**Background**
Builders of model gliders need a position servo that lies flat inside a thin wing and works an aileron or flap through a pushrod. We are a small precision metalworking shop and plan 3,000 a year. Our finest gear hob is module 0.3, and new tooling may cost 10,000 euros in all.

**Goals**
- At 8.4 V: 0.78 N m for moments, 0.2 N m lasting, 811°/s unloaded.
- Travel of 60° each way.
- Play at the horn no more than 0.7°.
- Pushrods hook on 11 mm from the output axis; shorter radii are wanted for small throws.
- The user can set the horn within 2.5° of the wanted neutral before any electronic trim.
- Parts and assembly at about 40 euros.

**Constraints**
- The body fills a wing frame 30 mm long, 30 mm deep and 10 mm thick. The output leaves a 30 x 10 mm face, with its axis 6.6 mm from one end.
- Fixing is in the middle of the thickness, by screws across it, through 3 mm holes: two 36 mm apart and 4 mm below the output face, and one on the centre line 33.3 mm below that face. The frame's side slots take plates 8 mm wide and 1.8 mm thick, 42 mm overall.
- The output carries the standard 21-tooth, 5 mm servo spline. Nothing stands more than 6.5 mm off the output face.
- The lead leaves the output end, into a cable channel, and ends in a three-way receiver plug at 2.54 mm pitch.
- Supply 6.0 to 8.4 V from the receiver; a stalled surface must not burn the servo out.
- Dry wing bay, -10 to 65 °C.
- Mass no more than 27 g, with horn and plug.

---

**What the wing asks of the servo**

1. **Loads.** At 11 mm, 0.78 N m is 0.78 / 0.011 = 71 N in a pushrod square to the arm, and the lasting 0.2 N m is 18 N. The peak sizes teeth, bearings and shafts for strength; the lasting torque sizes the motor's heat.

**Ten millimetres of thickness**

2. **Motor as thick as the case.** An 8 mm motor would leave 1 mm walls, but at equal length it has 64% of the volume. By proportion it gives about 0.5 N m. I take a 10 mm coreless motor, 15.5 mm long, and let it show through a 3.1 mm window in each broad face. The windows remove metal that would be under 0.2 mm thick.

3. **Motor parallel to the output.** Laid crosswise, it would need a crown or worm stage, with cutters of its own. Standing, it closes the depth exactly: cover 10.4, deck over the motor 1.2, motor 15.5, board 0.8, space below 1.4, floor 0.7, together 30 mm.

**A ratio between torque and speed**

4. **309:1.** The motor stalls at 4.1 mN m and 2.25 A, so a 2.1 A limit gives 3.83 mN m. With 68% estimated efficiency, the peak needs 0.78 / (0.00383 x 0.68) = 300:1. The motor runs free at 43,100 rpm on 8.4 V, so 811°/s allows at most 319:1. Five stages, 7:21, 8:28, 9:27, 8:28 and 10:28, give 309:1.

5. **Five stages.** Four would need about 4.2:1 each. With eight-tooth pinions that means 33-tooth wheels, 10.1 mm across at module 0.3: thicker than the case. The largest wheel here is 8.64 mm, in a 9.04 mm chamber.

6. **Two shared shafts.** Five centre distances in a row add up to 26.1 mm and would put the motor's axis outside the case. So the compound gears alternate between shafts A and B, and motor and output stand 15.3 mm apart. Overlapping wheels are 0.2 mm apart.

7. **Teeth.** All are 25° involutes. Pinions are shifted by +0.6 and wheels by -0.6, which thickens the pinions' roots and keeps the centres. The last mesh carries 0.78 / 0.0042 = 186 N, so its face is 3.3 mm; the first needs only 0.5 mm. Steel wheels and pinions are 16MnCr5, case hardened. I estimate 2,370 MPa on the last flanks at the peak, against a static limit of about 2,400 MPa, so the peak is for moments only. That is close for an estimate: if the peak marks the flanks, the last face must be wider.

8. **Wheels pressed on pinions.** A hob can't run out in the 0.2 mm beside a solid wheel. Each compound gear's wheel is hobbed alone, and its toothed bore is pressed over the pinion's shortened teeth. Round lands centre it and flanks key it.

9. **Loaded pinions are shafts.** The long and final pinions are solid with their journals; the two fast gears idle on the lower journals. Shaft B's lower journal is 1.5 mm: thicker would thin the idler's 0.4 mm wall. It sees about 90 N x 2.6 mm / 0.327 mm³ = 715 MPa at the peak, so its root has a ground 0.2 mm fillet. The notch isn't in that sum, so the peak test must cover this shaft.

**Holding the output**

10. **One ball bearing and one bush.** A 5 x 9 x 2.5 mm bearing passes over the spline and fits the thickness. With the pushrod square to the arm and its force lined up with the mesh's, it carries 140 + 113 = 253 N at the peak. At 60° the pushrod pulls twice as hard, which makes 140 + 2 x 113 = 366 N. A caged bearing of this size is rated for 169 N static: a safety of 0.46, where slow turning needs 0.5. So I take one full of balls, without a cage, rated for at least 183 N; that asks for only 8% more. Its safety is 0.5 at 60° and 0.72 with the pushrod square, or then about 2.8 at the lasting load. With the two forces opposed, the shaft's 2 mm tail carries 107 N in a bronze bush, or 107 / (2 x 2.2) = 24 MPa; at 60° it is 149 N, or 34 MPa.

11. **Stops.** A lug cut from the solid under the output wheel meets a pocket in the band at 70° each way, 10° beyond the travel, to cover sensor and clock errors.

12. **Position.** A potentiometer sits on the output axis, turned by a flat on the tail. A magnetic sensor would need a second small board; the potentiometer serves the cost aim.

**Case, horn and electronics**

13. **Three milled pieces.** Die-casting dies for all three would overrun the tooling budget, and the chamber walls are only 0.48 mm. Milling from bar needs no die. Steel would nearly triple the case's roughly 10 g, so it is aluminium, which also spreads the motor's heat. The cover, with lugs and bearing seat, is 7075; band and shell are 6061. Spigots of 9.02 mm locate the cover's 9.04 mm chamber.

14. **Moulded horn.** One small mould makes it cheaper than a milled horn. At 60° the peak presses a 1 mm wire into the 11 mm hole with 142 / (1 x 1.8) = 79 MPa. Acetal has only about 65 MPa even at room temperature, so the horn is glass-filled nylon, for which I estimate 100 MPa at 65 °C. Four arms on 21 teeth step the neutral by 4.3°, so the error is at most 2.15°. The screw head sits in a recess and ends 5.7 mm off the face; on top of the horn it would reach 6.8 mm.

15. **Electronics.** The board solders straight onto the motor's tags, and silicone beds its free end. The controller limits current to 2.1 A. After 0.5 s of stall it cuts the heat in the winding to 1 W, about 0.55 A through 3.3 Ω, which on paper holds 0.21 N m with the winding at 20 °C. At 65 °C copper resists 18% more and 1 W holds only 0.19 N m, so the limit must rise to at least 1.1 W, plus an allowance for the winding's own heating. A shorted bridge could overheat the lead inside the wing, so a 2.5 A chip fuse sits ahead of the bridge, rated above the 2.1 A limit.

**Making**

- Cover, band and shell: milled, then anodised.
- Wheels: turned, broached, hobbed, hardened. Pinions: turned, hobbed, hardened, ground. The 0.3 hob cuts every stage.
- Output gear: turned, milled, spline broached into a relief groove, hobbed, hardened, ground.
- Motor pinion: brass, turned and hobbed.
- Bushes: phosphor bronze, turned and reamed, sized with a pin after pressing. Three of the five are alike.
- Horn: glass-filled nylon, injection moulded. Grommet: NBR, compression moulded. Film: die-cut PET.
- Board: four-layer FR4, placed and reflowed.
- Bought: motor, ball bearing, potentiometer, chip fuse, screws, plug, lead, silicone.

**Assembly and service**

1. Press bearing and bushes into cover and band; press wheels onto pinions.
2. In the upturned cover, set the output gear, then the compound gears, alternately on B and A, with grease.
3. Press the pinion onto the motor. The nose centres the motor in the band, one screw clocks it, and adhesive holds it.
4. Set the band on the cover. Push the potentiometer onto the shaft and bond it where the shaft centres it.
5. Bond the lead into its grommet. Solder lead, three potentiometer wires and motor tags to the board. No wire crosses the gears.
6. Fit film and silicone in the shell, close it, and tighten four M1.6 x 20 screws.
7. Calibrate, centre, and fit the horn.

For service, the cover lifts off the gears once the horn and screws are out. Motor and potentiometer are bonded, so they are replaced with the band.

**Check against the brief**

| Target | Verdict |
|---|---|
| 0.78 N m peak | 0.80 N m on paper, with estimated efficiency; at 0.78 N m the bearing's safety is just 0.5 at the ends of travel; torque, teeth, shaft B and horn to be tested |
| 0.2 N m lasting | 0.21 N m at 1 W on paper at 20 °C, but missed at 65 °C with 0.19 N m until the heat limit is raised; heating and gear life to be tested |
| 811°/s | 838°/s before friction; to be tested |
| 60° each way | Met mechanically, with stops at 70°; the controller must still be programmed for it |
| Play 0.7° | About 0.6° estimated; to be tested |
| Pushrod radii | 11, 8.4 and 5.8 mm; 8.4 mm misses the peak near the ends of travel, 5.8 mm wherever the pushrod isn't square |
| Neutral within 2.5° | Met, 2.15° |
| 40 euros; tooling | Not costed; parts, assembly and all tooling must be priced before release; milled case, potentiometer, moulded horn and single hob serve them |
| Frame, fixings, axis, spline | Met in nominal size: 30 x 30 x 10 mm; lugs 42 x 8 x 1.8 mm; 3 mm holes 36 mm apart, 4 and 33.3 mm down; axis at 6.6 mm; 21 teeth, 5 mm. The buyer must confirm the frame's clearance for the case's tolerance |
| 6.5 mm off the face | Met, 5.7 mm |
| Lead and plug | Met: output end, three ways at 2.54 mm; whether the channel takes the grommet's 8 mm flange, 1.5 mm outside the frame, is to be asked |
| 6.0 to 8.4 V | About 0.7 N m estimated at 6.0 V; to be tested |
| Stall protection | To be tested; controller program still to be written |
| -10 to 65 °C | To be tested |
| 27 g | Met: nominal 22.1 g; parts with horn and plug estimated at 24 g |

Trade-offs, and what stays open:
- At the 5.8 mm hole the peak means 134 N. With a square pushrod bearing safety falls to 183 / (140 + 214) = 0.52, and a 1 mm wire presses the hole with 75 MPa. Before release the horn must be tested at 65 °C: this hole at 134 N, the 11 mm one at the 142 N, or 79 MPa, that it takes at 60°.
- At 60° a straight pushrod has half its lever. The peak then means 142 N even at 11 mm, which leaves the bearing no reserve over the 0.5 it needs, so its maker must first confirm the 183 N. The shorter radii are for reduced torque there, so that the horn stays within its test loads: at most 142 N x 4.2 mm = 0.6 N m at 8.4 mm, and 134 N x 2.9 mm = 0.39 N m at 5.8 mm. The 8.4 mm hole takes the peak up to 49° from square, the 5.8 mm one only with the pushrod square. Nothing in the model limits the torque to suit: the peak at 5.8 mm and 60° pulls 0.78 / 0.0029 = 269 N, or 149 MPa on the hole. Horn and bearing must become stronger, or the buyer must agree to a lower current limit for these holes. The drag of the cageless bearing has to be tested against the 811°/s.
- Low play needs gears of the last two meshes sorted by tooth thickness; unsorted ones may bind.
- Spare horn arms reach well past the 10 mm thickness, so the user has to cut them off.
- The case is unsealed, and no brake holds the position. Before release, tests must show that the fuse outlasts a 2.1 A stall and blows before the lead gets hot.

design.py (build123d, millimetres) builds the pieces and their assembly, and ends with product, the parts list, where each made piece names the folder of its shop programs. Its other words: bodies: what moves as one, the first standing still; joins: how the copies of a body hold; joints: a tree, each at 0 in the pose drawn; couples: gears, screws, belts and cables; cables: drawn only; order: each copy with the way it comes from, and how far; show: about six seconds of the product at work; stands: false if it is held, hung or bolted down; mounted: what a wall, door or bench holds; yearly: how many are made in a year; spec: the ratings, loads, sizes and flows of such a product; drives: what moves each axis; tools: tool points with their payload; tolerances: datums, sizes and fits that matter, by piece. Part 1 of 2:

FILE: design.py
"""Thin high-voltage wing servo, 30 x 10 x 30 mm, with a five-stage steel gear train."""

import math
from collections import namedtuple

from build123d import *


# Pieces are drawn with X along the case, Y across its thickness and Z along the output axis.
# Z = 0 is the gear deck, where the cover meets the band.

# Case
LENGTH = 30
WIDTH = 10
CORNER_R = 1
COVER_H = 10.4
BAND_H = 8
SHELL_H = 11.6
SEAM = -BAND_H
BOTTOM = SEAM - SHELL_H
EDGE_BREAK = 0.1
LEAD_IN = 0.3
CHAMBER_W = 9.04  # gear chamber, which the ball bearing passes on its way to its seat
ROOM_W = 8.8  # board room
ROOM_CORNER_R = 2.2
SPIGOT_W = CHAMBER_W - 0.02  # the spigots alone locate the cover
TONGUE_W = ROOM_W - 0.08
SPIGOT_CORNER_R = 0.5

LUG_SPAN = 42
LUG_W = 8
LUG_T = 1.8
LUG_R = 1
LUG_HOLE = 3
LUG_PITCH = 36
LUG_Z = COVER_H - LUG_W / 2
TAB_W = 10
TAB_L = 6.5
TAB_HOLE_Z = COVER_H - 33.3

# Case screws, M1.6
SCREW_PITCH_X = 27.2
SCREW_PITCH_Y = 7.2
SCREW_D = 1.6
SCREW_LEAD = 0.35
SCREW_L = 20
SCREW_HEAD_D = 2.7  # a narrow head, which stays inside the case's width
SCREW_HEAD_H = 1.3
SCREW_CLEAR = 1.75
SCREW_TAP_DEPTH = 3.5
SCREW_DRILL_DEPTH = 4.2
RECESS_W = 3
RECESS_R = 1.9
RECESS_DEPTH = 1.2
SCREW_SEAT = COVER_H - RECESS_DEPTH
SCREWS = [(i * SCREW_PITCH_X / 2, j * SCREW_PITCH_Y / 2) for i, j in ((-1, -1), (1, -1), (1, 1), (-1, 1))]

# Gear train, 309:1
# At 0.78 N m the last two meshes carry 186 and 71 N: flanks 2370 and 2320 MPa at the worst point, roots under 760 MPa.
# At the lasting 0.2 N m that is 1200 and 190 MPa.
Gear = namedtuple("Gear", "teeth shift face backlash")
MODULE = 0.3
PRESSURE_ANGLE = 25
SHIFT = 0.6
# The gears of the last two meshes are sorted by tooth thickness, and picked to run free in their case
FREE, CLOSE, MATCHED = 0.015, 0.008, 0.006  # off a gear's teeth; with the journals' play, under 0.6 degrees at the horn
TOPPING = 0.12  # off the pinions' diameter, so that their teeth keep a land
WHEEL_GAP = 0.2
END_FLOAT = 0.1
FIRST_WHEEL_Z = -0.3
FIRST_WHEEL = Gear(21, -SHIFT, 0.5, FREE)
SECOND_WHEEL = Gear(28, -SHIFT, 0.5, FREE)
MIDDLE_WHEEL = Gear(27, -SHIFT, 0.7, FREE)
LAST_WHEEL = Gear(28, -SHIFT, 1.8, CLOSE)
OUTPUT_WHEEL = Gear(28, -SHIFT, 3.3, MATCHED)
WHEELS = [FIRST_WHEEL, SECOND_WHEEL, MIDDLE_WHEEL, LAST_WHEEL, OUTPUT_WHEEL]
WHEEL_Z = [FIRST_WHEEL_Z + sum(w.face + WHEEL_GAP for w in WHEELS[:k]) for k in range(len(WHEELS))]
MOTOR_PINION = Gear(7, SHIFT, 1.2, FREE)
SHORT_PINION = Gear(8, SHIFT, WHEEL_Z[2] - WHEEL_Z[0], FREE)
SECOND_PINION = Gear(9, SHIFT, WHEEL_Z[3] - WHEEL_Z[1], FREE)
LONG_PINION = Gear(8, SHIFT, WHEEL_Z[4] - WHEEL_Z[2], CLOSE)
FINAL_PINION = Gear(10, SHIFT, WHEEL_Z[4] + OUTPUT_WHEEL.face - WHEEL_Z[3], MATCHED)
PINIONS = [MOTOR_PINION, SHORT_PINION, SECOND_PINION, LONG_PINION, FINAL_PINION]
STUB_CUT = 0.25  # off a pinion's teeth where its wheel is pressed on
STUB_CHAMFER = 0.1
STUB_CLEAR = 0.1  # over the pinion's root, clear of its fillets
FLANK_PLAY = 0.004  # a side: the wheel grips the ground lands only, and the flanks key it
PRESS = 0.015
LIGHT_PRESS = 0.01  # for the bearing's outer ring

# Axes
OUTPUT_X = -8.4
SHAFT_B_X = OUTPUT_X + MODULE * (OUTPUT_WHEEL.teeth + FINAL_PINION.teeth) / 2
SHAFT_A_X = SHAFT_B_X + MODULE * (LAST_WHEEL.teeth + LONG_PINION.teeth) / 2
MOTOR_X = SHAFT_A_X + MODULE * (FIRST_WHEEL.teeth + MOTOR_PINION.teeth) / 2
AXES_X = [MOTOR_X, SHAFT_A_X, SHAFT_B_X, SHAFT_A_X, SHAFT_B_X, OUTPUT_X]
TRAVEL = 60  # each way, for pulses of 900 to 2100 microseconds

# Bronze bushes
# The long and final pinions are cut on shafts A and B; the two fast gears idle on their lower journals.
# At 0.78 N m shaft B's bushes carry 160 and 90 N (63 MPa at most), and the tail bush up to 149 N (34 MPa).
# The bores are drawn as they are after pressing, when a polished pin has sized them
Bush = namedtuple("Bush", "bore d length")
SHAFT_BUSH = Bush(1.5, 2.2, 2.2)
DECK_BUSH = Bush(1.2, 2, 0.85)
TAIL_BUSH = Bush(2, 3, 2.2)
FLANGE_D = 2.6
FLANGE_T = 0.2
BUSH_CHAMFER = 0.1
BUSH_PROUD = 0.1
SUMP_D = 1.5  # under a blind seat, for the reamer's chips and for grease
SUMP_DEPTH = 0.5
JOURNAL_PLAY = 0.006
JOURNAL_CHAMFER = 0.2
FOOT_FILLET = 0.2  # ground at the root of shaft B's lower journal, and cleared by a chamfer in the idler's bore
TOP_FILLET = 0.1  # ground at the root of its upper journal, and cleared by a chamfer in the bush's bore
IDLER_PLAY = 0.02
TOP_JOURNAL_L = SHAFT_BUSH.length - END_FLOAT
TOP_BUSH_Z = [z + pinion.face + END_FLOAT for z, pinion in zip(WHEEL_Z[2:], PINIONS[3:])]  # A, B
FOOT_BUSH_Z = [WHEEL_Z[0] - DECK_BUSH.length, WHEEL_Z[1] - SHAFT_BUSH.length]
TAIL_BUSH_Z = BUSH_PROUD - TAIL_BUSH.length

# Output shaft and its ball bearing
Bearing = namedtuple("Bearing", "bore inner_d outer_bore d width")
UPPER_BEARING = Bearing(5, 6.1, 7.9, 9, 2.5)
UPPER_BEARING_Z = WHEEL_Z[-1] + OUTPUT_WHEEL.face + WHEEL_GAP
BEARING_CHAMFER = 0.15
COLLAR_D = 5.8
COLLAR_Z = UPPER_BEARING_Z - END_FLOAT
NECK_D = 2.4
NECK_Z = BUSH_PROUD
TAIL_Z = -5
TAIL_FLAT = 0.75  # from the axis, so that the end's chamfer leads it in
TAIL_FLAT_L = 2.7

# End stop: a lug under the output wheel meets the flat ends of a pocket in the band, with 140 MPa at 0.78 N m
STOP_W = 2.5
STOP_R = 3.4
STOP_H = 1.6
STOP_ANGLE = TRAVEL + 10  # beyond the errors of clock and potentiometer together
STOP_ROOM_R = 3.9
STOP_CORNER_R = 0.8

# 21-tooth, 5 mm servo spline
SPLINE_TEETH = 21
SPLINE_TIP_D = 4.98
SPLINE_ROOT_D = 4.5
SPLINE_BASE = 0.52
SPLINE_FLANK = 30
SPLINE_TOP = COVER_H + 3.3
SPLINE_L = 2.6
SPLINE_CHAMFER = 0.2
SPLINE_RELIEF_D = 4.4  # the broach runs out here

# Cover inside
SHAFT_HOLE = 5.3
RING_RELIEF_D = 6.8  # clears the bearing's inner ring
RING_RELIEF = 0.1
WEB_SLOT = 1.2  # takes away the foil between the seats of the bearing and of shaft B's bush
BRIDGE_W = 3.4  # carries the top of shaft A
BRIDGE_Z = TOP_BUSH_Z[0] + BUSH_PROUD
ROOF = 0.6

# Band inside
WELL_D = 7  # the first wheel is sunk into the deck
WELL_Z = FIRST_WHEEL_Z - FLANGE_T
SPIGOT_H = 1
PEDESTAL_H = WHEEL_Z[-1] - WHEEL_GAP
PEDESTAL_END_X = OUTPUT_X + 2.6
PEDESTAL_BORE = 3.4
WHEEL_ROOM_R = 4.5  # round shaft B
TAIL_HOLE = 2.3
TONGUE_X = (-0.2, 1.6)
WIRE_ROOM_Z = -3.4
TONGUE_H = 0.8

# Motor
MOTOR_D = 10
MOTOR_Z = -1.2
MOTOR_L = 15.5
CAN_L = 14.5
CAN_EDGE_R = 0.2
CRIMP = (1.6, 0.5)  # width and depth of the notches that stake the cap
CRIMP_ANGLE = 99
CAP_D = 8.6
NOSE_D = 3.5
NOSE_H = 0.7
PILOT_D = NOSE_D + 0.01  # the nose alone centres the motor
PILOT_CHAMFER = 0.15
MOTOR_SHAFT_D = 1
MOTOR_PINION_Z = MOTOR_Z + NOSE_H + END_FLOAT
TAG_D = 0.7
TAG_L = 1.4
TAG_PITCH = 5.6
MOTOR_BORE = 10.1  # with room for the adhesive
MOTOR_HOLE_R = 3.4  # one M1.6 hole in its face clocks the motor, and so the board and the poles
MOTOR_HOLE_DEPTH = 2.4
MOTOR_SCREW_X = MOTOR_X + MOTOR_HOLE_R
MOTOR_SCREW = (3, 3.2, 1.3)  # ISO 7045 M1.6: length, head's diameter and height
MOTOR_SCREW_CLEAR = 1.7
MOTOR_SCREW_ROOM = 3.6
WINDOW_W = 3.1
WINDOW_END = MOTOR_Z - MOTOR_L

# Potentiometer
POT_D = 8
POT_TAIL = 4.6
POT_H = 2.4
POT_Z = -2.6
POT_ROTOR_D = 3
POT_TAG_X = 2.9
POT_TAG = (0.3, 0.8, 1.5)
POT_PLAY = 0.15  # the shaft centres the potentiometer before its adhesive sets
POT_LEAD_IN = 0.25
POT_CORNER_R = 1.6

# Board and shell inside
BOARD_W = 8.2
BOARD_T = 0.8
BOARD_Z = WINDOW_END - BOARD_T
FLOOR_Z = BOTTOM + 0.7
BED_W = 7.6  # silicone that cures between board and floor: it takes up their tolerances, and holds the board's free end both ways
BED_END_X = -4.9
BED_CORNER_R = 1
FILM_T = 0.1
FILM_W = 8.4
FILM_L = 17
FILM_X = 4.1
LEAD_PAD_X = -7.9
POT_PAD_X = OUTPUT_X + POT_TAG_X
PAD_PITCH = 2
PAD_HOLE = 0.9
CHIP_FUSE = (3.2, 1.6, 0.6)  # size 1206
CHIP_FUSE_X = -1.8  # between the potentiometer's wires and the motor

# Lead and grommet
CORE_D = 1.3
FINE_WIRE_D = 0.6
BEND_R = 4.2  # over three core diameters
LEAD_KINK = 55  # degrees that the lead turns as it leaves the grommet
LEAD_RUN = (-22, -23)  # X and Z where it runs straight beside the case
LEAD_STRAIGHT = 8
LEAD_FAN = 8  # where its cores part to enter the plug
GROMMET_D = 8
GROMMET_T = 1.5
GROMMET_EDGE_R = 0.6
NOTCH_W = 4.7
NOTCH_H = 3.2
SQUEEZE = 0.4  # band and shell press the neck onto the lead
LIP_W = 3.2
LIP_H = 4.8
LIP_X = -11.8

# Horn
HORN_REACH = 13.1
HORN_TIP_R = 2.1
HORN_TAPER = 11.5
HORN_BLEND_R = 1.2
HORN_T = 1.8
HORN_EDGE_R = 0.4
HORN_FACE = COVER_H + 5
HORN_HOLES = (5.8, 8.4, 11)
HORN_HOLE_D = 1.1
HORN_TILT = -360 / SPLINE_TEETH / 4
HORN_RING_D = 5.6
HORN_RING_H = 0.2
HORN_RECESS_D = 4.3
HORN_SEAT = SPLINE_TOP + 0.8
HUB_D = 6.8
HUB_Z = COVER_H + 0.9
HUB_BLEND_R = 0.5
DRAFT = 1

# Horn screw, ISO 7045 M2 x 5
HORN_SCREW_D = 2
HORN_SCREW_LEAD = 0.4
HORN_SCREW_L = 5
HORN_SCREW_HEAD_D = 4
HORN_SCREW_HEAD_H = 1.6
HORN_SCREW_CLEAR = 2.2
HORN_TAP_DEPTH = 4.8
HORN_DRILL_DEPTH = 5.5

# Plug: JR servo pattern, three ways at 2.54 mm
PLUG_L = 14
PLUG_W = 7.9
PLUG_T = 2.7
PLUG_KEY = 0.6
PLUG_PITCH = 2.54
PLUG_PIN = 0.64
CONTACT_W = 1.6
CONTACT_L = 10
PLUG_AT = (LEAD_RUN[0], 77)

AXIS_HEIGHT = 13.5

UP = (Align.CENTER, Align.CENTER, Align.MIN)
DOWN = (Align.CENTER, Align.CENTER, Align.MAX)


def polar(r, angle):
    return (r * math.cos(math.radians(angle)), r * math.sin(math.radians(angle)))


def level(z):
    return Plane.XY.offset(z)


def tip_d(gear):
    return MODULE * (gear.teeth + 2 + 2 * gear.shift) - (TOPPING if gear.shift > 0 else 0)


def root_d(gear):
    return MODULE * (gear.teeth - 2.5 + 2 * gear.shift)


def stub_d(pinion):
    return tip_d(pinion) - 2 * STUB_CUT


def half_tooth(gear, r):
    """Half the angle that an involute tooth spans at radius r."""
    alpha = math.radians(PRESSURE_ANGLE)
    pitch_d = MODULE * gear.teeth
    thickness = MODULE * (math.pi / 2 + 2 * gear.shift * math.tan(alpha)) - gear.backlash
    roll = math.acos(min(pitch_d / 2 * math.cos(alpha) / r, 1))
    return math.degrees(thickness / pitch_d + math.tan(alpha) - alpha - math.tan(roll) + roll)


def gear_outline(gear):
    """Involute spur teeth, with one tooth on +X."""
    root, tip, pitch = root_d(gear) / 2, tip_d(gear) / 2, 360 / gear.teeth
    base = MODULE * gear.teeth / 2 * math.cos(math.radians(PRESSURE_ANGLE))
    radii = [base + (tip - base) * share for share in (0, 0.1, 0.3, 0.6, 1)]
    foot, crest = half_tooth(gear, base), half_tooth(gear, tip)
    with BuildSketch() as outline:
        with BuildLine():
            for k in range(gear.teeth):
                middle = k * pitch
                for side in (-1, 1):
                    Line(polar(root, middle + side * foot), polar(base, middle + side * foot))
                    Spline(*[polar(r, middle + side * half_tooth(gear, r)) for r in radii])
                CenterArc((0, 0), tip, middle - crest, 2 * crest)
                CenterArc((0, 0), root, middle + foot, pitch - 2 * foot)
        make_face()
    return outline.sketch


def stub_slots(pinion):
    """The slots of a wheel's toothed bore, each as its rising flank, its land and its falling flank."""
    inner, outer = root_d(pinion) / 2 + STUB_CLEAR, (stub_d(pinion) - PRESS) / 2
    flank = [(r, half_tooth(pinion, r) + math.degrees(FLANK_PLAY / r)) for r in (inner + (outer - inner) * k / 5 for k in range(6))]
    slot = [[(r, -half) for r, half in flank], [(outer, share * flank[-1][1]) for share in (-0.5, 0, 0.5)], flank[::-1]]
    return [[[polar(r, n * 360 / pinion.teeth + angle) for r, angle in side] for side in slot] for n in range(pinion.teeth)]


def toothed_bore(pinion):
    """Involute flanks that follow the pinion's shortened teeth, and round lands that centre the wheel on them."""
    slots = stub_slots(pinion)
    with BuildSketch() as bore:
        with BuildLine():
            for (rising, land, falling), following in zip(slots, slots[1:] + slots[:1]):
                Spline(*rising)
                ThreePointArc(rising[-1], land[1], falling[0])
                Spline(*falling)
                Line(falling[-1], following[0][0])
        make_face()
    return bore.sketch


def spline_corners(first):
    """The 21-tooth spline, on the shaft and in the horn, with its first tooth at that angle."""
    root, tip = SPLINE_ROOT_D / 2, SPLINE_TIP_D / 2
    crest = SPLINE_BASE - 2 * (tip - root) * math.tan(math.radians(SPLINE_FLANK))
    tooth = [(root, -SPLINE_BASE), (tip, -crest), (tip, crest), (root, SPLINE_BASE)]
    return [polar(r, first + n * 360 / SPLINE_TEETH + math.degrees(w / 2 / r)) for n in range(SPLINE_TEETH) for r, w in tooth]


def gear_turns():
    """The angle of each shaft, motor first, at which all teeth mesh with the output at neutral."""
    turns = [0]
    for k in reversed(range(len(WHEELS))):
        toward = 0 if AXES_X[k] > AXES_X[k + 1] else 180
        phase = (toward - turns[0]) * WHEELS[k].teeth / 360
        turns.insert(0, (toward + 180 - (0.5 - phase) * 360 / PINIONS[k].teeth) % (360 / PINIONS[k].teeth))
    return turns


def case_outline():
    with BuildSketch() as outline:
        RectangleRounded(LENGTH, WIDTH, CORNER_R)
    return outline.sketch


def lug_outline():
    with BuildSketch() as outline:
        with Locations((0, LUG_Z)):
            RectangleRounded(LUG_SPAN, LUG_W, LUG_R)
    return outline.sketch


def room_outline(width=ROOM_W, left=-LENGTH, right=LENGTH, corner_r=0):
    """The round-ended room that runs through the case, or the part of it between two X."""
    with BuildSketch() as outline:
        SlotCenterToCenter(-2 * OUTPUT_X, width)
        with Locations(((left + right) / 2, 0)):
            Rectangle(right - left, WIDTH, mode=Mode.INTERSECT)
        if corner_r:
            fillet([v for v in outline.vertices() if min(abs(v.X - left), abs(v.X - right)) < 0.001], corner_r)
    return outline.sketch


def recess_outline():
    """The four corner recesses for the screw heads."""
    with BuildSketch() as outline:
        with GridLocations(LENGTH, WIDTH, 2, 2):
            RectangleRounded(2 * RECESS_W, 2 * RECESS_W, RECESS_R)
    return outline.sketch


def output_room_outline():
    return room_outline(CHAMBER_W, right=SHAFT_A_X - BRIDGE_W / 2, corner_r=ROOM_CORNER_R)


def lightening_outline():
    return room_outline(CHAMBER_W, left=SHAFT_A_X + BRIDGE_W / 2, corner_r=ROOM_CORNER_R)


def spigot_outline():
    return room_outline(SPIGOT_W, left=MOTOR_SCREW_X, corner_r=SPIGOT_CORNER_R)


def pedestal_outline():
    """The spigot at the output end, hollowed for the wheels on shaft B."""
    with BuildSketch() as outline:
        add(room_outline(SPIGOT_W, right=PEDESTAL_END_X))
        with Locations((SHAFT_B_X, 0)):
            Circle(WHEEL_ROOM_R, mode=Mode.SUBTRACT)
        fillet(outline.vertices().group_by(Axis.X)[-1], SPIGOT_CORNER_R)
    return outline.sketch


def tongue_outline():
    return room_outline(TONGUE_W, *TONGUE_X, corner_r=SPIGOT_CORNER_R)


def wire_room_outline():
    return room_outline(right=TONGUE_X[0], corner_r=POT_CORNER_R + POT_PLAY)


def stop_room_outline(corner_r=STOP_CORNER_R):
    """What the stop lug sweeps; its sides lie flat on the two straight ends."""
    apex = OUTPUT_X + STOP_W / 2 / math.sin(math.radians(STOP_ANGLE))
    back, aside = polar(WIDTH, STOP_ANGLE)
    with BuildSketch() as outline:
        with Locations((OUTPUT_X, 0)):
            Circle(STOP_ROOM_R)
        Polygon((apex, 0), (apex - back, aside), (apex - WIDTH, 0), (apex - back, -aside), align=None, mode=Mode.INTERSECT)
        if corner_r:
            fillet(outline.vertices(), corner_r)
    return outline.sketch


def stop_lug_outline():
    """As wide as the neck, and open toward -X, where the turned boss ends it."""
    with BuildSketch() as outline:
        SlotCenterPoint((-STOP_R / 2, 0), (0, 0), STOP_W)
    return outline.sketch


def pot_outline(play=0):
    """Round about the shaft, with a square tail that keys it."""
    with BuildSketch() as outline:
        Circle(POT_D / 2 + play)
        Rectangle(POT_TAIL + play, POT_D + 2 * play, align=(Align.MIN, Align.CENTER))
        fillet(outline.vertices().group_by(Axis.X)[-1], POT_CORNER_R + play)
    return outline.sketch


def horn_outline():
    """Four tapered arms with round tips."""
    centre = HORN_REACH - HORN_TIP_R
    dx, dy = polar(HORN_TIP_R, 90 - HORN_TAPER)
    slope = math.tan(math.radians(HORN_TAPER))
    root = (dy + (centre + dx) * slope) / (1 + slope)
    with BuildSketch() as arm:
        with BuildLine():
            Polyline((centre + dx, dy), (root, root), (0, 0), (root, -root), (centre + dx, -dy))
            ThreePointArc((centre + dx, -dy), (HORN_REACH, 0), (centre + dx, dy))
        make_face()
    with BuildSketch() as outline:
        with PolarLocations(0, 4):
            add(arm.sketch)
        fillet([v for v in outline.vertices() if abs(abs(v.X) - abs(v.Y)) < 0.001], HORN_BLEND_R)
    return outline.sketch


def make_gear_cover():
    with BuildPart() as lugs:
        extrude(Plane.XZ * lug_outline(), LUG_T / 2, both=True)
        with Locations(Plane.XZ):
            with Locations((-LUG_PITCH / 2, LUG_Z), (LUG_PITCH / 2, LUG_Z)):
                Hole(LUG_HOLE / 2)
        chamfer(lugs.faces().filter_by(Axis.Y).edges(), EDGE_BREAK)
    with BuildPart() as cover:
        extrude(case_outline(), COVER_H)
        chamfer(cover.edges().group_by(Axis.Z)[-1], EDGE_BREAK)
        add(lugs.part)
        extrude(level(COVER_H) * recess_outline(), RECESS_DEPTH, dir=(0, 0, -1), mode=Mode.SUBTRACT)
        extrude(level(COVER_H - EDGE_BREAK) * recess_outline(), EDGE_BREAK, dir=(0, 0, 1), taper=-45, mode=Mode.SUBTRACT)
        # Gear chamber
        extrude(room_outline(CHAMBER_W), BRIDGE_Z, mode=Mode.SUBTRACT)
        extrude(output_room_outline(), UPPER_BEARING_Z, mode=Mode.SUBTRACT)
        extrude(lightening_outline(), COVER_H - ROOF, mode=Mode.SUBTRACT)
        # Seats for the MR95 bearing and two bushes, and holes for the screws
        with Locations(Plane((OUTPUT_X, 0, UPPER_BEARING_Z), z_dir=(0, 0, -1))):
            Hole((UPPER_BEARING.d - LIGHT_PRESS) / 2, UPPER_BEARING.width)
            CounterBoreHole(SHAFT_HOLE / 2, RING_RELIEF_D / 2, UPPER_BEARING.width + RING_RELIEF)
        with Locations((SHAFT_A_X, 0, TOP_BUSH_Z[0]), (SHAFT_B_X, 0, TOP_BUSH_Z[1])):
            Cylinder(SHAFT_BUSH.d / 2, SHAFT_BUSH.length, align=UP, mode=Mode.SUBTRACT)
            Cylinder(SUMP_D / 2, SHAFT_BUSH.length + SUMP_DEPTH, align=UP, mode=Mode.SUBTRACT)
        with Locations((SHAFT_B_X, 0, TOP_BUSH_Z[1])):
            Box(SHAFT_BUSH.d, WEB_SLOT, SHAFT_BUSH.length, align=(Align.MAX, Align.CENTER, Align.MIN), mode=Mode.SUBTRACT)
        with Locations(*SCREWS):
            Hole(SCREW_CLEAR / 2)
    return cover.part


def make_middle_band():
    with BuildPart() as band:
        extrude(case_outline(), -BAND_H)
        chamfer(band.faces().filter_by(Axis.Z).edges(), EDGE_BREAK)
        # Spigots for cover and shell, and the pocket of the end stop
        extrude(spigot_outline(), SPIGOT_H)
        chamfer(band.edges().group_by(Axis.Z)[-1], LEAD_IN)
        extrude(pedestal_outline(), PEDESTAL_H)
        chamfer(band.edges().group_by(Axis.Z)[-1], LEAD_IN)
        extrude(level(SEAM) * tongue_outline(), -TONGUE_H)
        chamfer(band.edges().group_by(Axis.Z)[0], LEAD_IN)
        extrude(level(PEDESTAL_H) * stop_room_outline(), STOP_H, dir=(0, 0, -1), mode=Mode.SUBTRACT)
        # Seats for three bushes, and the well of the first wheel
        with Locations((OUTPUT_X, 0, PEDESTAL_H)):
            Hole(PEDESTAL_BORE / 2, PEDESTAL_H)
            Hole(TAIL_BUSH.d / 2, PEDESTAL_H - TAIL_BUSH_Z)
            Hole(TAIL_HOLE / 2, PEDESTAL_H - POT_Z)
        with Locations((SHAFT_B_X, 0, 0)):
            CounterBoreHole(SUMP_D / 2, SHAFT_BUSH.d / 2, -FOOT_BUSH_Z[1], SUMP_DEPTH - FOOT_BUSH_Z[1])
        with Locations((SHAFT_A_X, 0, 0)):
            CounterBoreHole(DECK_BUSH.d / 2, WELL_D / 2, -WELL_Z, SPIGOT_H - MOTOR_Z)
        # The motor is as thick as the case, so its bore opens into a window in each broad face
        with Locations((MOTOR_X, 0, MOTOR_Z)):
            Cylinder(MOTOR_BORE / 2, BAND_H, align=DOWN, mode=Mode.SUBTRACT)
            Box(WINDOW_W, WIDTH, BAND_H, align=DOWN, mode=Mode.SUBTRACT)
            Cylinder(PILOT_D / 2, -MOTOR_Z, align=UP, mode=Mode.SUBTRACT)
            Cone(PILOT_D / 2 + PILOT_CHAMFER, PILOT_D / 2, PILOT_CHAMFER, align=UP, mode=Mode.SUBTRACT)
        # Motor screw, potentiometer pocket, grommet notch and screw holes
        with Locations((MOTOR_SCREW_X, 0, SPIGOT_H)):
            CounterBoreHole(MOTOR_SCREW_CLEAR / 2, MOTOR_SCREW_ROOM / 2, SPIGOT_H, SPIGOT_H - MOTOR_Z)
        extrude(Pos(OUTPUT_X, 0, POT_Z) * pot_outline(POT_PLAY), -POT_H, mode=Mode.SUBTRACT)
        extrude(level(SEAM) * wire_room_outline(), WIRE_ROOM_Z - SEAM, mode=Mode.SUBTRACT)
        with Locations((-LENGTH / 2, 0, SEAM)):
            Box(2 * NOTCH_W, NOTCH_W, NOTCH_H, mode=Mode.SUBTRACT)
        with Locations(*SCREWS):
            Hole(SCREW_CLEAR / 2)
    return band.part


def make_bottom_shell():
    with BuildPart() as shell:
        extrude(level(SEAM) * case_outline(), -SHELL_H)
        chamfer(shell.edges().group_by(Axis.Z)[0], EDGE_BREAK)
        with BuildSketch(Plane.XZ) as tab:
            with Locations((0, BOTTOM)):
                Rectangle(TAB_W, TAB_L, align=(Align.CENTER, Align.MAX))
            fillet(tab.vertices().group_by(Axis.Y)[0], LUG_R)
            with Locations((0, TAB_HOLE_Z)):
                Circle(LUG_HOLE / 2, mode=Mode.SUBTRACT)
        extrude(amount=LUG_T / 2, both=True)
        chamfer([e for e in shell.faces().filter_by(Axis.Y).edges() if e.center().Z < BOTTOM - EDGE_BREAK], EDGE_BREAK)
        with Locations((MOTOR_X, 0, WINDOW_END)):
            Cylinder(MOTOR_BORE / 2, SHELL_H, align=UP, mode=Mode.SUBTRACT)
            Box(WINDOW_W, WIDTH, SHELL_H, align=UP, mode=Mode.SUBTRACT)
        # Board room, grommet notch and M1.6 threads
        extrude(level(SEAM) * room_outline(), FLOOR_Z - SEAM, mode=Mode.SUBTRACT)
        with Locations((-LENGTH / 2, 0, SEAM)):
            Box(2 * NOTCH_W, NOTCH_W, NOTCH_H, mode=Mode.SUBTRACT)
        with Locations(*[(x, y, SEAM) for x, y in SCREWS]):
            Hole(SCREW_D / 2, SCREW_TAP_DEPTH)
            Hole((SCREW_D - SCREW_LEAD) / 2, SCREW_DRILL_DEPTH)
    return shell.part


def stubbed_teeth(wheel, gear):
    """A pinion's teeth, shortened where the wheel sits."""
    stub, tip = stub_d(gear) / 2, tip_d(gear)
    with BuildPart() as teeth:
        extrude(gear_outline(gear), gear.face)
        with BuildSketch(Plane.XZ):
            Polygon((stub - STUB_CHAMFER, 0), (tip, 0), (tip, wheel.face), (stub, wheel.face), (stub, STUB_CHAMFER), align=None)
        revolve(axis=Axis.Z, mode=Mode.SUBTRACT)
    return teeth.part


def idler_pinion(wheel, gear, bush):
    with BuildPart() as pinion:
        add(stubbed_teeth(wheel, gear))
        Hole((bush.bore + IDLER_PLAY) / 2)
    return pinion.part


def foot_journal_l(idler, bush):
    """Through the idler and its bush."""
    return idler.face + bush.length - END_FLOAT / 2


def pinion_shaft(wheel, gear, idler, bush):
    with BuildPart() as shaft:
        Cylinder((bush.bore - JOURNAL_PLAY) / 2, foot_journal_l(idler, bush), align=DOWN)
        add(stubbed_teeth(wheel, gear))
        with Locations((0, 0, gear.face)):
            Cylinder((SHAFT_BUSH.bore - JOURNAL_PLAY) / 2, TOP_JOURNAL_L, align=UP)
        chamfer(shaft.edges().group_by(Axis.Z)[0] + shaft.edges().group_by(Axis.Z)[-1], JOURNAL_CHAMFER)
    return shaft.part


def wheel_for(pinion, gear):
    with BuildPart() as wheel:
        with BuildSketch():
            add(gear_outline(gear))
            add(toothed_bore(pinion), mode=Mode.SUBTRACT)
        extrude(amount=gear.face)
    return wheel.part


def make_motor_pinion():
    with BuildPart() as pinion:
        extrude(gear_outline(MOTOR_PINION), MOTOR_PINION.face)
        Hole((MOTOR_SHAFT_D - PRESS) / 2)
    return pinion.part


def make_short_pinion():
    return idler_pinion(FIRST_WHEEL, SHORT_PINION, DECK_BUSH)


def make_second_pinion():
    with BuildPart() as pinion:
        add(idler_pinion(SECOND_WHEEL, SECOND_PINION, SHAFT_BUSH))
        chamfer(pinion.faces().sort_by(Axis.Z)[-1].inner_wires()[0].edges(), FOOT_FILLET)
    return pinion.part


def make_long_pinion():
    return pinion_shaft(MIDDLE_WHEEL, LONG_PINION, SHORT_PINION, DECK_BUSH)


def make_final_pinion():
    with BuildPart() as shaft:
        add(pinion_shaft(LAST_WHEEL, FINAL_PINION, SECOND_PINION, SHAFT_BUSH))
        fillet(shaft.faces().filter_by(Plane.XY).sort_by(Axis.Z)[1].inner_wires()[0].edges(), FOOT_FILLET)
        fillet(shaft.faces().filter_by(Plane.XY).sort_by(Axis.Z)[-2].inner_wires()[0].edges(), TOP_FILLET)
    return shaft.part


def make_first_wheel():
    return wheel_for(SHORT_PINION, FIRST_WHEEL)


def make_second_wheel():
    return wheel_for(SECOND_PINION, SECOND_WHEEL)


def make_middle_wheel():
    return wheel_for(LONG_PINION, MIDDLE_WHEEL)


def make_last_wheel():
    return wheel_for(FINAL_PINION, LAST_WHEEL)


def plain_bush(size, mouth=0):
    """Alike at both ends."""
    with BuildPart() as bush:
        Cylinder((size.d + PRESS) / 2, size.length, align=UP)
        chamfer(bush.edges().filter_by(GeomType.CIRCLE), BUSH_CHAMFER)
        Hole(size.bore / 2)
        if mouth:
            chamfer(bush.edges().filter_by(GeomType.CIRCLE).group_by(SortBy.RADIUS)[0], mouth)
    return bush.part


def make_shaft_bush():
    return plain_bush(SHAFT_BUSH, TOP_FILLET)


def make_tail_bush():
    return plain_bush(TAIL_BUSH)


def make_deck_bush():
    """It sits over the motor, where the deck is too thin for a floor, so its flange stops it."""
    with BuildPart() as bush:
        Cylinder((DECK_BUSH.d + PRESS) / 2, DECK_BUSH.length, align=UP)
        chamfer(bush.edges().group_by(Axis.Z)[0], BUSH_CHAMFER)
        with Locations((0, 0, DECK_BUSH.length)):
            Cylinder(FLANGE_D / 2, FLANGE_T, align=DOWN)
        Hole(DECK_BUSH.bore / 2)
    return bush.part


def make_output_gear():
    steps = [(TAIL_BUSH.bore - JOURNAL_PLAY, TAIL_Z, NECK_Z), (NECK_D, NECK_Z, WHEEL_Z[-1]), (COLLAR_D, WHEEL_Z[-1], COLLAR_Z),
             (UPPER_BEARING.bore, COLLAR_Z, COVER_H), (SPLINE_RELIEF_D, COVER_H, SPLINE_TOP)]
    with BuildPart() as spline:
        with Locations((0, 0, SPLINE_TOP)):
            Cylinder(SPLINE_TIP_D / 2, SPLINE_L, align=DOWN)
        chamfer(spline.edges().group_by(Axis.Z)[-1], SPLINE_CHAMFER)
        with BuildSketch(level(SPLINE_TOP)):
            Polygon(*spline_corners(0), align=None)
        extrude(amount=-SPLINE_L, mode=Mode.INTERSECT)
    with BuildPart() as gear:
        for d, start, end in steps:
            with Locations((0, 0, start)):
                Cylinder(d / 2, end - start, align=UP)
        chamfer(gear.edges().group_by(Axis.Z)[0], LEAD_IN)
        add(spline.part)
        extrude(level(WHEEL_Z[-1]) * gear_outline(OUTPUT_WHEEL), OUTPUT_WHEEL.face)
        with BuildSketch(level(WHEEL_Z[-1])):
            add(stop_lug_outline())
            Circle(STOP_R, mode=Mode.INTERSECT)
        extrude(amount=-STOP_H)
        with Locations((0, 0, SPLINE_TOP)):
            Hole(HORN_SCREW_D / 2, HORN_TAP_DEPTH)
            Hole((HORN_SCREW_D - HORN_SCREW_LEAD) / 2, HORN_DRILL_DEPTH)
        # The flat turns the potentiometer
        with Locations((TAIL_FLAT, 0, TAIL_Z)):
            Box(NECK_D, NECK_D, TAIL_FLAT_L, align=(Align.MIN, Align.CENTER, Align.MIN), mode=Mode.SUBTRACT)
    return gear.part


def make_horn():
    back = HORN_FACE - HORN_T
    with BuildPart() as horn:
        extrude(level(back) * horn_outline(), HORN_T, taper=DRAFT)
        fillet(horn.edges().group_by(Axis.Z)[-1], HORN_EDGE_R)
        with BuildSketch(level(back)):
            Circle(HUB_D / 2)
        extrude(amount=HUB_Z - back, taper=DRAFT)
        fillet(horn.faces().filter_by(Plane.XY).sort_by(Axis.Z)[1].inner_wires()[0].edges(), HUB_BLEND_R)
        with Locations((0, 0, HORN_FACE)):
            Cone(HORN_RING_D / 2, HORN_RING_D / 2 - HORN_RING_H, HORN_RING_H, align=UP)
        with Locations((0, 0, HORN_FACE + HORN_RING_H)):
            CounterBoreHole(HORN_SCREW_CLEAR / 2, HORN_RECESS_D / 2, HORN_FACE + HORN_RING_H - HORN_SEAT)
        # Socket for the 21-tooth, 5 mm servo spline
        with BuildSketch(level(HUB_Z)):
            Polygon(*spline_corners(90), align=None)
        extrude(amount=SPLINE_TOP - HUB_Z, mode=Mode.SUBTRACT)
        with Locations(*[(*polar(r, angle), HORN_FACE) for angle in (0, 90, 180, 270) for r in HORN_HOLES]):
            Hole(HORN_HOLE_D / 2, HORN_T)
    return horn.part


def lead_slot():
    """The way of the flat lead through the grommet, across X."""
    with BuildSketch(Plane.YZ) as slot:
        SlotOverall(3 * CORE_D, CORE_D)
    return slot.sketch


def make_grommet():
    """Z = 0 lies in the seam between band and shell."""
    with BuildPart() as grommet:
        with BuildSketch(Plane.YZ.offset(-LENGTH / 2)):
            Circle(GROMMET_D / 2)
        extrude(amount=-GROMMET_T)
        fillet(grommet.edges().group_by(Axis.X)[0], GROMMET_EDGE_R)
        # Neck in the notch, and a lip behind the end wall
        with Locations((LIP_X, 0, 0)):
            Box(LIP_X + LENGTH / 2, NOTCH_W, NOTCH_H + SQUEEZE, align=(Align.MAX, Align.CENTER, Align.CENTER))
        with BuildSketch():
            add(room_outline(right=LIP_X))
            Rectangle(LENGTH, LIP_W, mode=Mode.INTERSECT)
        extrude(amount=LIP_H / 2, both=True)
        extrude(lead_slot(), LENGTH, both=True, mode=Mode.SUBTRACT)
        fillet(grommet.faces().sort_by(Axis.X)[0].inner_wires()[0].edges(), GROMMET_EDGE_R)
    return grommet.part


def make_control_board():
    with BuildPart() as board:
        with BuildSketch():
            add(room_outline(BOARD_W))
            with Locations((LEAD_PAD_X, 0), (POT_PAD_X, 0)):
                with GridLocations(0, PAD_PITCH, 1, 3):
                    Circle(PAD_HOLE / 2, mode=Mode.SUBTRACT)
            with Locations((MOTOR_X, -TAG_PITCH / 2), (MOTOR_X, TAG_PITCH / 2)):
                Circle(PAD_HOLE / 2, mode=Mode.SUBTRACT)
        extrude(amount=BOARD_T)
    return board.part


def make_chip_fuse():
    with BuildPart() as fuse:
        Box(*CHIP_FUSE, align=UP)
    return fuse.part


def make_board_bed():
    with BuildPart() as bed:
        extrude(room_outline(BED_W, right=BED_END_X, corner_r=BED_CORNER_R), BOARD_Z - FLOOR_Z)
    return bed.part


def make_insulating_film():
    with BuildPart() as film:
        with BuildSketch():
            SlotOverall(FILM_L, FILM_W)
        extrude(amount=FILM_T)
    return film.part


def make_motor_can():
    with BuildPart() as can:
        Cylinder(MOTOR_D / 2, CAN_L, align=DOWN)
        fillet(can.edges().filter_by(GeomType.CIRCLE), CAN_EDGE_R)
        with Locations((0, 0, -CAN_L)):
            with PolarLocations(MOTOR_D / 2, 4, CRIMP_ANGLE):
                Box(MOTOR_D - CAP_D, *CRIMP, align=UP, mode=Mode.SUBTRACT)
        Cylinder(NOSE_D / 2, NOSE_H, align=UP)
        Hole(MOTOR_SHAFT_D / 2 + 0.02)
        with Locations((MOTOR_HOLE_R, 0, 0)):
            Hole(SCREW_D / 2, MOTOR_HOLE_DEPTH)
    return can.part


def make_motor_brush_cap():
    with BuildPart() as cap:
        Cylinder(CAP_D / 2, MOTOR_L - CAN_L, align=UP)
    return cap.part


def make_motor_terminal():
    with BuildPart() as tag:
        Cylinder(TAG_D / 2, TAG_L, align=DOWN)
    return tag.part


def make_motor_rotor():
    """The shaft only; the winding's mass is counted with the can."""
    with BuildPart() as rotor:
        with Locations((0, 0, -CAN_L + END_FLOAT)):
            Cylinder(MOTOR_SHAFT_D / 2, CAN_L - END_FLOAT - MOTOR_Z + MOTOR_PINION_Z + MOTOR_PINION.face, align=UP)
        chamfer(rotor.edges().group_by(Axis.Z)[-1], EDGE_BREAK)
    return rotor.part


def make_potentiometer_body():
    with BuildPart() as body:
        extrude(pot_outline(), -POT_H)
        Hole(POT_ROTOR_D / 2 + 0.03)
        with Locations((POT_TAG_X, 0, -POT_H)):
            with GridLocations(0, PAD_PITCH, 1, 3):
                Box(*POT_TAG, align=DOWN)
    return body.part


def make_potentiometer_rotor():
    """Its socket is tight on the shaft's flat, so that the feedback has no play."""
    with BuildPart() as rotor:
        with BuildSketch() as socket:
            Circle((TAIL_BUSH.bore - JOURNAL_PLAY - PRESS) / 2)
            with Locations((TAIL_FLAT - PRESS / 2, 0)):
                Rectangle(POT_D, POT_D, align=(Align.MAX, Align.CENTER), mode=Mode.INTERSECT)
        Cylinder(POT_ROTOR_D / 2, POT_H, align=DOWN)
        extrude(socket.sketch, -POT_H, mode=Mode.SUBTRACT)
        chamfer(rotor.faces().sort_by(Axis.Z)[-1].inner_wires()[0].edges(), POT_LEAD_IN)
    return rotor.part


def make_upper_bearing_inner():
    with BuildPart() as ring:
        Cylinder(UPPER_BEARING.inner_d / 2, UPPER_BEARING.width, align=UP)
        Hole(UPPER_BEARING.bore / 2)
        chamfer(ring.edges().filter_by(GeomType.CIRCLE).group_by(SortBy.RADIUS)[0], BEARING_CHAMFER)
    return ring.part


def make_upper_bearing_outer():
    """The outer ring, with what lies between the rings drawn as one recessed band."""
    with BuildPart() as ring:
        Cylinder(UPPER_BEARING.d / 2, UPPER_BEARING.width, align=UP)
        chamfer(ring.edges().filter_by(GeomType.CIRCLE), BEARING_CHAMFER)
        with Locations((0, 0, 0), (0, 0, UPPER_BEARING.width)):
            Hole(UPPER_BEARING.outer_bore / 2, WHEEL_GAP)
        Hole(UPPER_BEARING.inner_d / 2 + 0.02)
    return ring.part


def pan_head_screw(d, length, head_d, head_h):
    """Origin under the head, with a cross recess."""
    with BuildPart() as screw:
        Cylinder(head_d / 2, head_h, align=UP)
        fillet(screw.edges().group_by(Axis.Z)[-1], head_d / 5)
        Cylinder(d / 2, length, align=DOWN)
        chamfer(screw.edges().group_by(Axis.Z)[0], d / 8)
        for plane in (Plane.XZ, Plane.YZ):
            with BuildSketch(plane):
                Polygon((-head_d / 3, head_h), (-head_d / 10, head_h / 4), (head_d / 10, head_h / 4), (head_d / 3, head_h), align=None)
            extrude(amount=head_d / 12, both=True, mode=Mode.SUBTRACT)
    return screw.part


def make_case_screw():
    return pan_head_screw(SCREW_D, SCREW_L, SCREW_HEAD_D, SCREW_HEAD_H)


def make_motor_screw():
    return pan_head_screw(SCREW_D, *MOTOR_SCREW)


def make_horn_screw():
    return pan_head_screw(HORN_SCREW_D, HORN_SCREW_L, HORN_SCREW_HEAD_D, HORN_SCREW_HEAD_H)


def make_plug_housing():
    """The lead enters at Y = 0; two bevels key the plug."""
    with BuildPart() as housing:
        Box(PLUG_W, PLUG_L, PLUG_T, align=(Align.CENTER, Align.MIN, Align.CENTER))
        chamfer(housing.edges().filter_by(Axis.Y).group_by(Axis.Z)[0], PLUG_KEY)
        with GridLocations(PLUG_PITCH, 0, 3, 1):
            Box(CONTACT_W, PLUG_L - 1, CONTACT_W, align=(Align.CENTER, Align.MIN, Align.CENTER), mode=Mode.SUBTRACT)
            Box(1, 2 * PLUG_L, 1, mode=Mode.SUBTRACT)
            with Locations((0, PLUG_L / 2, PLUG_T / 2)):
                Box(CONTACT_W, PLUG_L / 4, PLUG_T, mode=Mode.SUBTRACT)
    return housing.part


def make_plug_contact():
    with BuildPart() as contact:
        with BuildSketch(Plane.XZ):
            Rectangle(CONTACT_W, CONTACT_W)
            Rectangle(PLUG_PIN, PLUG_PIN, mode=Mode.SUBTRACT)
        extrude(amount=-CONTACT_L)
    return contact.part


# The servo lies flat, as in a wing, with its output toward -y
SERVO = Location((0, COVER_H, AXIS_HEIGHT), (90, 0, 0))
PLUG = Location((*PLUG_AT, PLUG_T / 2))
CONTACT_Y = PLUG_L - 1 - CONTACT_L
TURNS = gear_turns()


def at(x, y, z, turn=0):
    return SERVO * Location((x, y, z), (0, 0, turn))


def on_shaft(k):
    """The place of compound gear k, 1 to 4."""
    return at(AXES_X[k], 0, WHEEL_Z[k - 1], TURNS[k])


def spot(x, y, z):
    return [x, COVER_H - z, AXIS_HEIGHT + y]

if __name__ == "__main__":
    shaft_bush, case_screw, terminal, contact = make_shaft_bush(), make_case_screw(), make_motor_terminal(), make_plug_contact()
    assembly = Compound(children=[
        SERVO * make_middle_band(),  # Middle band-1
        SERVO * make_gear_cover(),  # Gear cover-1
        SERVO * make_bottom_shell(),  # Bottom shell-1
        *[at(x, y, SCREW_SEAT, turn) * case_screw for (x, y), turn in zip(SCREWS, (0, 45, 80, 20))],  # Case screw
        at(MOTOR_X, 0, MOTOR_Z) * make_motor_can(),  # Motor can-1
        at(MOTOR_X, 0, WINDOW_END) * make_motor_brush_cap(),  # Motor brush cap-1
        *[at(MOTOR_X, y, WINDOW_END) * terminal for y in (-TAG_PITCH / 2, TAG_PITCH / 2)],  # Motor terminal
        at(MOTOR_X, 0, MOTOR_Z) * make_motor_rotor(),  # Motor rotor-1
        at(MOTOR_X, 0, MOTOR_PINION_Z, TURNS[0]) * make_motor_pinion(),  # Motor pinion-1
        at(MOTOR_SCREW_X, 0, 0) * make_motor_screw(),  # Motor screw-1
        at(SHAFT_A_X, 0, TOP_BUSH_Z[0]) * shaft_bush,  # Shaft bush-1
        at(SHAFT_B_X, 0, TOP_BUSH_Z[1]) * shaft_bush,  # Shaft bush-2
        at(SHAFT_B_X, 0, FOOT_BUSH_Z[1]) * shaft_bush,  # Shaft bush-3
        at(SHAFT_A_X, 0, FOOT_BUSH_Z[0]) * make_deck_bush(),  # Deck bush-1
        at(OUTPUT_X, 0, TAIL_BUSH_Z) * make_tail_bush(),  # Tail bush-1
        on_shaft(1) * make_first_wheel(),  # First wheel-1
        on_shaft(1) * make_short_pinion(),  # Short pinion-1
        on_shaft(2) * make_second_wheel(),  # Second wheel-1
        on_shaft(2) * make_second_pinion(),  # Second pinion-1
        on_shaft(3) * make_middle_wheel(),  # Middle wheel-1
        on_shaft(3) * make_long_pinion(),  # Long pinion-1
        on_shaft(4) * make_last_wheel(),  # Last wheel-1
        on_shaft(4) * make_final_pinion(),  # Final pinion-1
        at(OUTPUT_X, 0, 0) * make_output_gear(),  # Output gear-1
        at(OUTPUT_X, 0, UPPER_BEARING_Z) * make_upper_bearing_inner(),  # Upper bearing inner-1
        at(OUTPUT_X, 0, UPPER_BEARING_Z) * make_upper_bearing_outer(),  # Upper bearing outer-1
        at(OUTPUT_X, 0, POT_Z) * make_potentiometer_body(),  # Potentiometer body-1
        at(OUTPUT_X, 0, POT_Z) * make_potentiometer_rotor(),  # Potentiometer rotor-1
        at(0, 0, BOARD_Z) * make_control_board(),  # Control board-1
        at(CHIP_FUSE_X, 0, WINDOW_END) * make_chip_fuse(),  # Chip fuse-1
        at(0, 0, FLOOR_Z) * make_board_bed(),  # Board bed-1
        at(FILM_X, 0, FLOOR_Z) * make_insulating_film(),  # Insulating film-1
        at(0, 0, SEAM) * make_grommet(),  # Grommet-1
        at(OUTPUT_X, 0, 0, HORN_TILT) * make_horn(),  # Horn-1
        at(OUTPUT_X, 0, HORN_SEAT, -25) * make_horn_screw(),  # Horn screw-1
        PLUG * make_plug_housing(),  # Plug housing-1
        *[PLUG * Location((k * PLUG_PITCH, CONTACT_Y, 0)) * contact for k in (-1, 0, 1)],  # Plug contact
    ])

FRONT, BACK, LEFT = [0, -1, 0], [0, 1, 0], [-1, 0, 0]
SHAFTS = ["motor", "gear 1", "gear 2", "gear 3", "gear 4", "output"]
WHEEL_COPIES = ["First wheel-1", "Second wheel-1", "Middle wheel-1", "Last wheel-1", "Output gear-1"]
PINION_COPIES = ["Motor pinion-1", "Short pinion-1", "Second pinion-1", "Long pinion-1", "Final pinion-1"]
COMPOUNDS = list(zip(SHAFTS[1:], WHEEL_COPIES, PINION_COPIES[1:]))
COVER_BUSHES = ["Shaft bush-1", "Shaft bush-2"]
BAND_BUSHES = ["Shaft bush-3", "Deck bush-1", "Tail bush-1"]
DECK_POINT = (0, (WIDTH + CHAMBER_W) / 4, 0)
SEAT_LEDGE_R = (SUMP_D + SHAFT_BUSH.d) / 4
GEAR_STEEL = {"material": "case-hardening steel 16MnCr5", "finish": "steel"}
BRONZE = {"material": "phosphor bronze", "finish": "bronze"}
MOTOR = "coreless DC motor 10 x 15.5, shaft 1, 7.4 V, 38000 rpm, stall 4.1 mN m at 2.25 A"
POT = "servo potentiometer 8 mm, 5k linear, hollow D rotor, 220 degrees"
MR95 = "ball bearing MR95 5 x 9 x 2.5, full complement without cage, static rating at least 183 N, open, P5, greased"
JR_PLUG = "JR servo plug, 3 ways, 2.54 mm, 3 A"
PUSHROD_HOLE = spot(OUTPUT_X + polar(HORN_HOLES[-1], HORN_TILT)[0], polar(HORN_HOLES[-1], HORN_TILT)[1], HORN_FACE - HORN_T / 2)


def lead_drop(k, share):
    """Core k part of the way down to the plug, while the flat lead twists a quarter turn."""
    start, end = Vector(spot(LEAD_RUN[0], 0, LEAD_RUN[1] - LEAD_STRAIGHT)), Vector(PLUG_AT[0], PLUG_AT[1] - LEAD_FAN, PLUG_T / 2)
    run, eased, slope = end - start, share ** 2 * (3 - 2 * share), 6 * share * (1 - share)
    heading = Vector(run.X * slope, run.Y, run.Z * slope).normalized()
    up, aside = polar(1, 90 * eased)
    across = heading.cross(Vector(-aside, 0, up).cross(heading)).normalized()
    return ["case", list(start + Vector(run.X * eased, run.Y * share, run.Z * eased) + across * k * CORE_D), list(heading)]


def lead_core(k, colour):
    """Core k of the lead (1 uppermost, 0, -1): from its pad, through the grommet, to its contact in the plug."""
    y, plug_x = k * CORE_D, PLUG_AT[0] - k * PLUG_PITCH
    along, across = polar(1, LEAD_KINK)
    return {"d": CORE_D, "finish": colour, "through": [
        ["case", spot(LEAD_PAD_X, k * PAD_PITCH, WINDOW_END), FRONT],
        ["case", spot(LEAD_PAD_X, y, SEAM - BEND_R), FRONT],
        ["case", spot(LEAD_PAD_X - BEND_R, y, SEAM), LEFT],
        ["case", spot(-LENGTH / 2, y, SEAM), LEFT],
        ["case", spot(-LENGTH / 2 - BEND_R * across, y, SEAM - BEND_R * (1 - along)), [-along, across, 0]],
        ["case", spot(LEAD_RUN[0], y, LEAD_RUN[1]), BACK],
        *[lead_drop(k, n / 4) for n in range(5)],
        ["case", [plug_x, PLUG_AT[1], PLUG_T / 2], BACK],
        ["case", [plug_x, PLUG_AT[1] + CONTACT_Y, PLUG_T / 2], BACK]]}


def pot_wire(k, colour):
    return {"d": FINE_WIRE_D, "finish": colour, "through": [
        ["case", spot(POT_PAD_X, k * PAD_PITCH, POT_Z - POT_H - POT_TAG[2]), BACK],
        ["case", spot(POT_PAD_X, k * PAD_PITCH, WINDOW_END), BACK]]}


def held(size, position, *points):
    """Round features that the fits and gear centres depend on."""
    return [{"at": list(point), "size": size, "position": position} for point in points]


def placed(limit, *points):
    """Faces that locate a case part or set an end float."""
    return [{"at": list(point), "place": limit} for point in points]


def round_ends(width, z):
    return [(side * (OUTPUT_X - width / 2), 0, z) for side in (-1, 1)]


def both_sides(x, width, z):
    return [(x, side * width / 2, z) for side in (-1, 1)]


def pinion_limits(gear, *fits):
    rim = root_d(gear) / 2 - STUB_CLEAR
    return {"datums": [fits[0]["at"], [rim, 0, 0]],
            "features": [*fits, *held("h5", 0.01, (stub_d(gear) / 2, 0, 2 * STUB_CHAMFER)), *placed(0.01, (rim, 0, gear.face))]}


def idler_limits(gear):
    return pinion_limits(gear, *held([-0.01, 0.01], 0.01, (0, 0, gear.face / 2)))


def shaft_limits(gear, bush):
    return pinion_limits(gear, *held([-0.002, 0.002], 0.008, ((bush.bore - JOURNAL_PLAY) / 2, 0, -1), ((SHAFT_BUSH.bore - JOURNAL_PLAY) / 2, 0, gear.face + 1)))


def wheel_limits(gear, pinion):
    """The bore moves in hardening, so the stubs are ground to suit each batch of wheels."""
    return {"features": held([-0.015, 0.015], 0.02, ((stub_d(pinion) - PRESS) / 2, 0, gear.face / 2))}


def bush_limits(bush):
    return {"features": held("H6", 0.01, (0, 0, bush.length / 2)) + held("h6", 0.02, ((bush.d + PRESS) / 2, 0, bush.length / 2))
            + placed(0.01, ((bush.bore + bush.d) / 4, 0, bush.length))}


product = {
    "name": "Mini HV wing servo, 10 mm",
    "yearly": 3000,
    "pieces": {
        "Gear cover": {"folder": "gear_cover", "material": "aluminium 7075-T6", "finish": "black anodised"},
        "Middle band": {"folder": "middle_band", "material": "aluminium 6061-T6", "finish": "anodised aluminium"},
        "Bottom shell": {"folder": "bottom_shell", "material": "aluminium 6061-T6", "finish": "black anodised",
                         "threads": [{"male": False, "d": SCREW_D, "pitch": SCREW_LEAD, "from": [x, y, SEAM], "to": [x, y, SEAM - SCREW_TAP_DEPTH]} for x, y in SCREWS]},
        "Motor pinion": {"folder": "motor_pinion", "material": "brass C360", "finish": "brass"},
        "First wheel": {"folder": "first_wheel", **GEAR_STEEL},
        "Second wheel": {"folder": "second_wheel", **GEAR_STEEL},
        "Middle wheel": {"folder": "middle_wheel", **GEAR_STEEL},
        "Last wheel": {"folder": "last_wheel", **GEAR_STEEL},
        "Short pinion": {"folder": "short_pinion", **GEAR_STEEL},
        "Second pinion": {"folder": "second_pinion", **GEAR_STEEL},
        "Long pinion": {"folder": "long_pinion", **GEAR_STEEL},
        "Final pinion": {"folder": "final_pinion", **GEAR_STEEL},
        "Output gear": {"folder": "output_gear", **GEAR_STEEL},
        "Shaft bush": {"folder": "shaft_bush", **BRONZE},
        "Deck bush": {"folder": "deck_bush", **BRONZE},
        "Tail bush": {"folder": "tail_bush", **BRONZE},
        "Horn": {"folder": "horn", "material": "nylon PA66-GF30", "finish": "white plastic"},
        "Grommet": {"folder": "grommet", "material": "rubber NBR", "finish": "black rubber"},
        "Control board": {"folder": "control_board", "material": "FR4", "finish": "green plastic"},
        "Insulating film": {"folder": "insulating_film", "material": "PET", "finish": "clear"},
        "Case screw": {"bought": "pan head screw M1.6 x 20, head 2.7, cross recess, thread lock patch", "material": "steel, nickel plated", "finish": "nickel", "grams": 0.33,
                       "threads": [{"male": True, "d": SCREW_D, "pitch": SCREW_LEAD, "from": [0, 0, 0], "to": [0, 0, -SCREW_L]}]},
        "Horn screw": {"bought": "ISO7045 M2x5", "finish": "blackened steel"},  # goes in with a drop of thread locker
        "Motor screw": {"bought": "ISO7045 M1.6x3", "finish": "zinc steel"},  # takes some of the motor's adhesive on its thread
        "Board bed": {"bought": "silicone adhesive for electronics, neutral cure, 0.07 ml", "material": "silicone", "finish": "light grey rubber", "grams": 0.08},
        "Upper bearing inner": {"bought": MR95, "material": "bearing steel", "finish": "steel", "grams": 0.17},
        "Upper bearing outer": {"bought": MR95, "material": "bearing steel", "finish": "steel", "grams": 0.33},
        "Motor can": {"bought": MOTOR, "material": "steel, nickel plated", "finish": "nickel", "grams": 5,
                      "threads": [{"male": False, "d": SCREW_D, "pitch": SCREW_LEAD, "from": [MOTOR_HOLE_R, 0, 0], "to": [MOTOR_HOLE_R, 0, -MOTOR_HOLE_DEPTH]}]},
        "Motor brush cap": {"bought": MOTOR, "material": "PBT", "finish": "dark grey plastic", "grams": 0.15},
        "Motor terminal": {"bought": MOTOR, "material": "brass", "finish": "brass", "grams": 0.005},
        "Motor rotor": {"bought": MOTOR, "material": "stainless steel", "finish": "steel", "grams": 0.1},
        "Potentiometer body": {"bought": POT, "material": "PBT, brass terminals", "finish": "blue plastic", "grams": 0.25},
        "Potentiometer rotor": {"bought": POT, "material": "acetal", "finish": "white plastic", "grams": 0.02},
        "Chip fuse": {"bought": "chip fuse 1206, 2.5 A, 32 V", "material": "ceramic, tinned ends", "finish": "white plastic", "grams": 0.01},
        "Plug housing": {"bought": JR_PLUG, "material": "PA6", "finish": "black plastic", "grams": 0.2},
        "Plug contact": {"bought": JR_PLUG, "material": "brass", "finish": "brass", "grams": 0.06},
    },
    "bodies": {
        "case": ["Middle band-1"],
        "motor": ["Motor rotor-1", "Motor pinion-1"],
        **{name: [wheel, pinion] for name, wheel, pinion in COMPOUNDS},
        "output": ["Output gear-1", "Upper bearing inner-1", "Potentiometer rotor-1", "Horn-1", "Horn screw-1"],
    },
    "joins": [
        *[[bush, "Middle band-1", "press"] for bush in BAND_BUSHES],
        *[[copy, "Gear cover-1", "press"] for copy in (*COVER_BUSHES, "Upper bearing outer-1")],
        ["Motor pinion-1", "Motor rotor-1", "press"],
        *[[wheel, pinion, "press"] for _, wheel, pinion in COMPOUNDS],
        ["Motor can-1", "Middle band-1", "glue"],
        ["Potentiometer body-1", "Middle band-1", "glue"],
        ["Insulating film-1", "Bottom shell-1", "glue"],  # the film is cut from self-adhesive stock
        ["Board bed-1", "Bottom shell-1", "glue"],
        ["Board bed-1", "Control board-1", "glue"],
        ["Motor terminal-1", "Control board-1", "solder"],
        ["Motor terminal-2", "Control board-1", "solder"],
        ["Chip fuse-1", "Control board-1", "solder"],
    ],
    "joints": [
        {"name": "output", "type": "hinge", "on": "case", "moves": "output", "at": spot(OUTPUT_X, 0, UPPER_BEARING_Z), "axis": FRONT, "range": [-TRAVEL, TRAVEL]},
        *[{"name": name, "type": "hinge", "on": "case", "moves": name, "at": spot(x, 0, z), "axis": FRONT} for name, x, z in zip(SHAFTS, AXES_X, [MOTOR_Z, *WHEEL_Z[:-1]])],
    ],
    "couples": [{"follows": SHAFTS[k], "drive": SHAFTS[k + 1], "ratio": -WHEELS[k].teeth / PINIONS[k].teeth, "between": [PINION_COPIES[k], WHEEL_COPIES[k]]}
                for k in reversed(range(len(WHEELS)))],
    # The ratings are for 8.4 V. Through 309:1 at 68%, the motor gives 0.68 N m on 6.0 V; on 7.4 and 8.4 V the 2.1 A limit
    # holds it to 0.8 N m. It runs free at 600, 740 and 840 degrees a second.
    "drives": [{"joint": "output", "by": ["Motor can-1", "Motor rotor-1"], "rated": 0.2, "peak": 0.78, "speed": 811, "brake": False}],
    "tools": [{"on": "Horn-1", "at": PUSHROD_HOLE, "payload_kg": 1.8}],
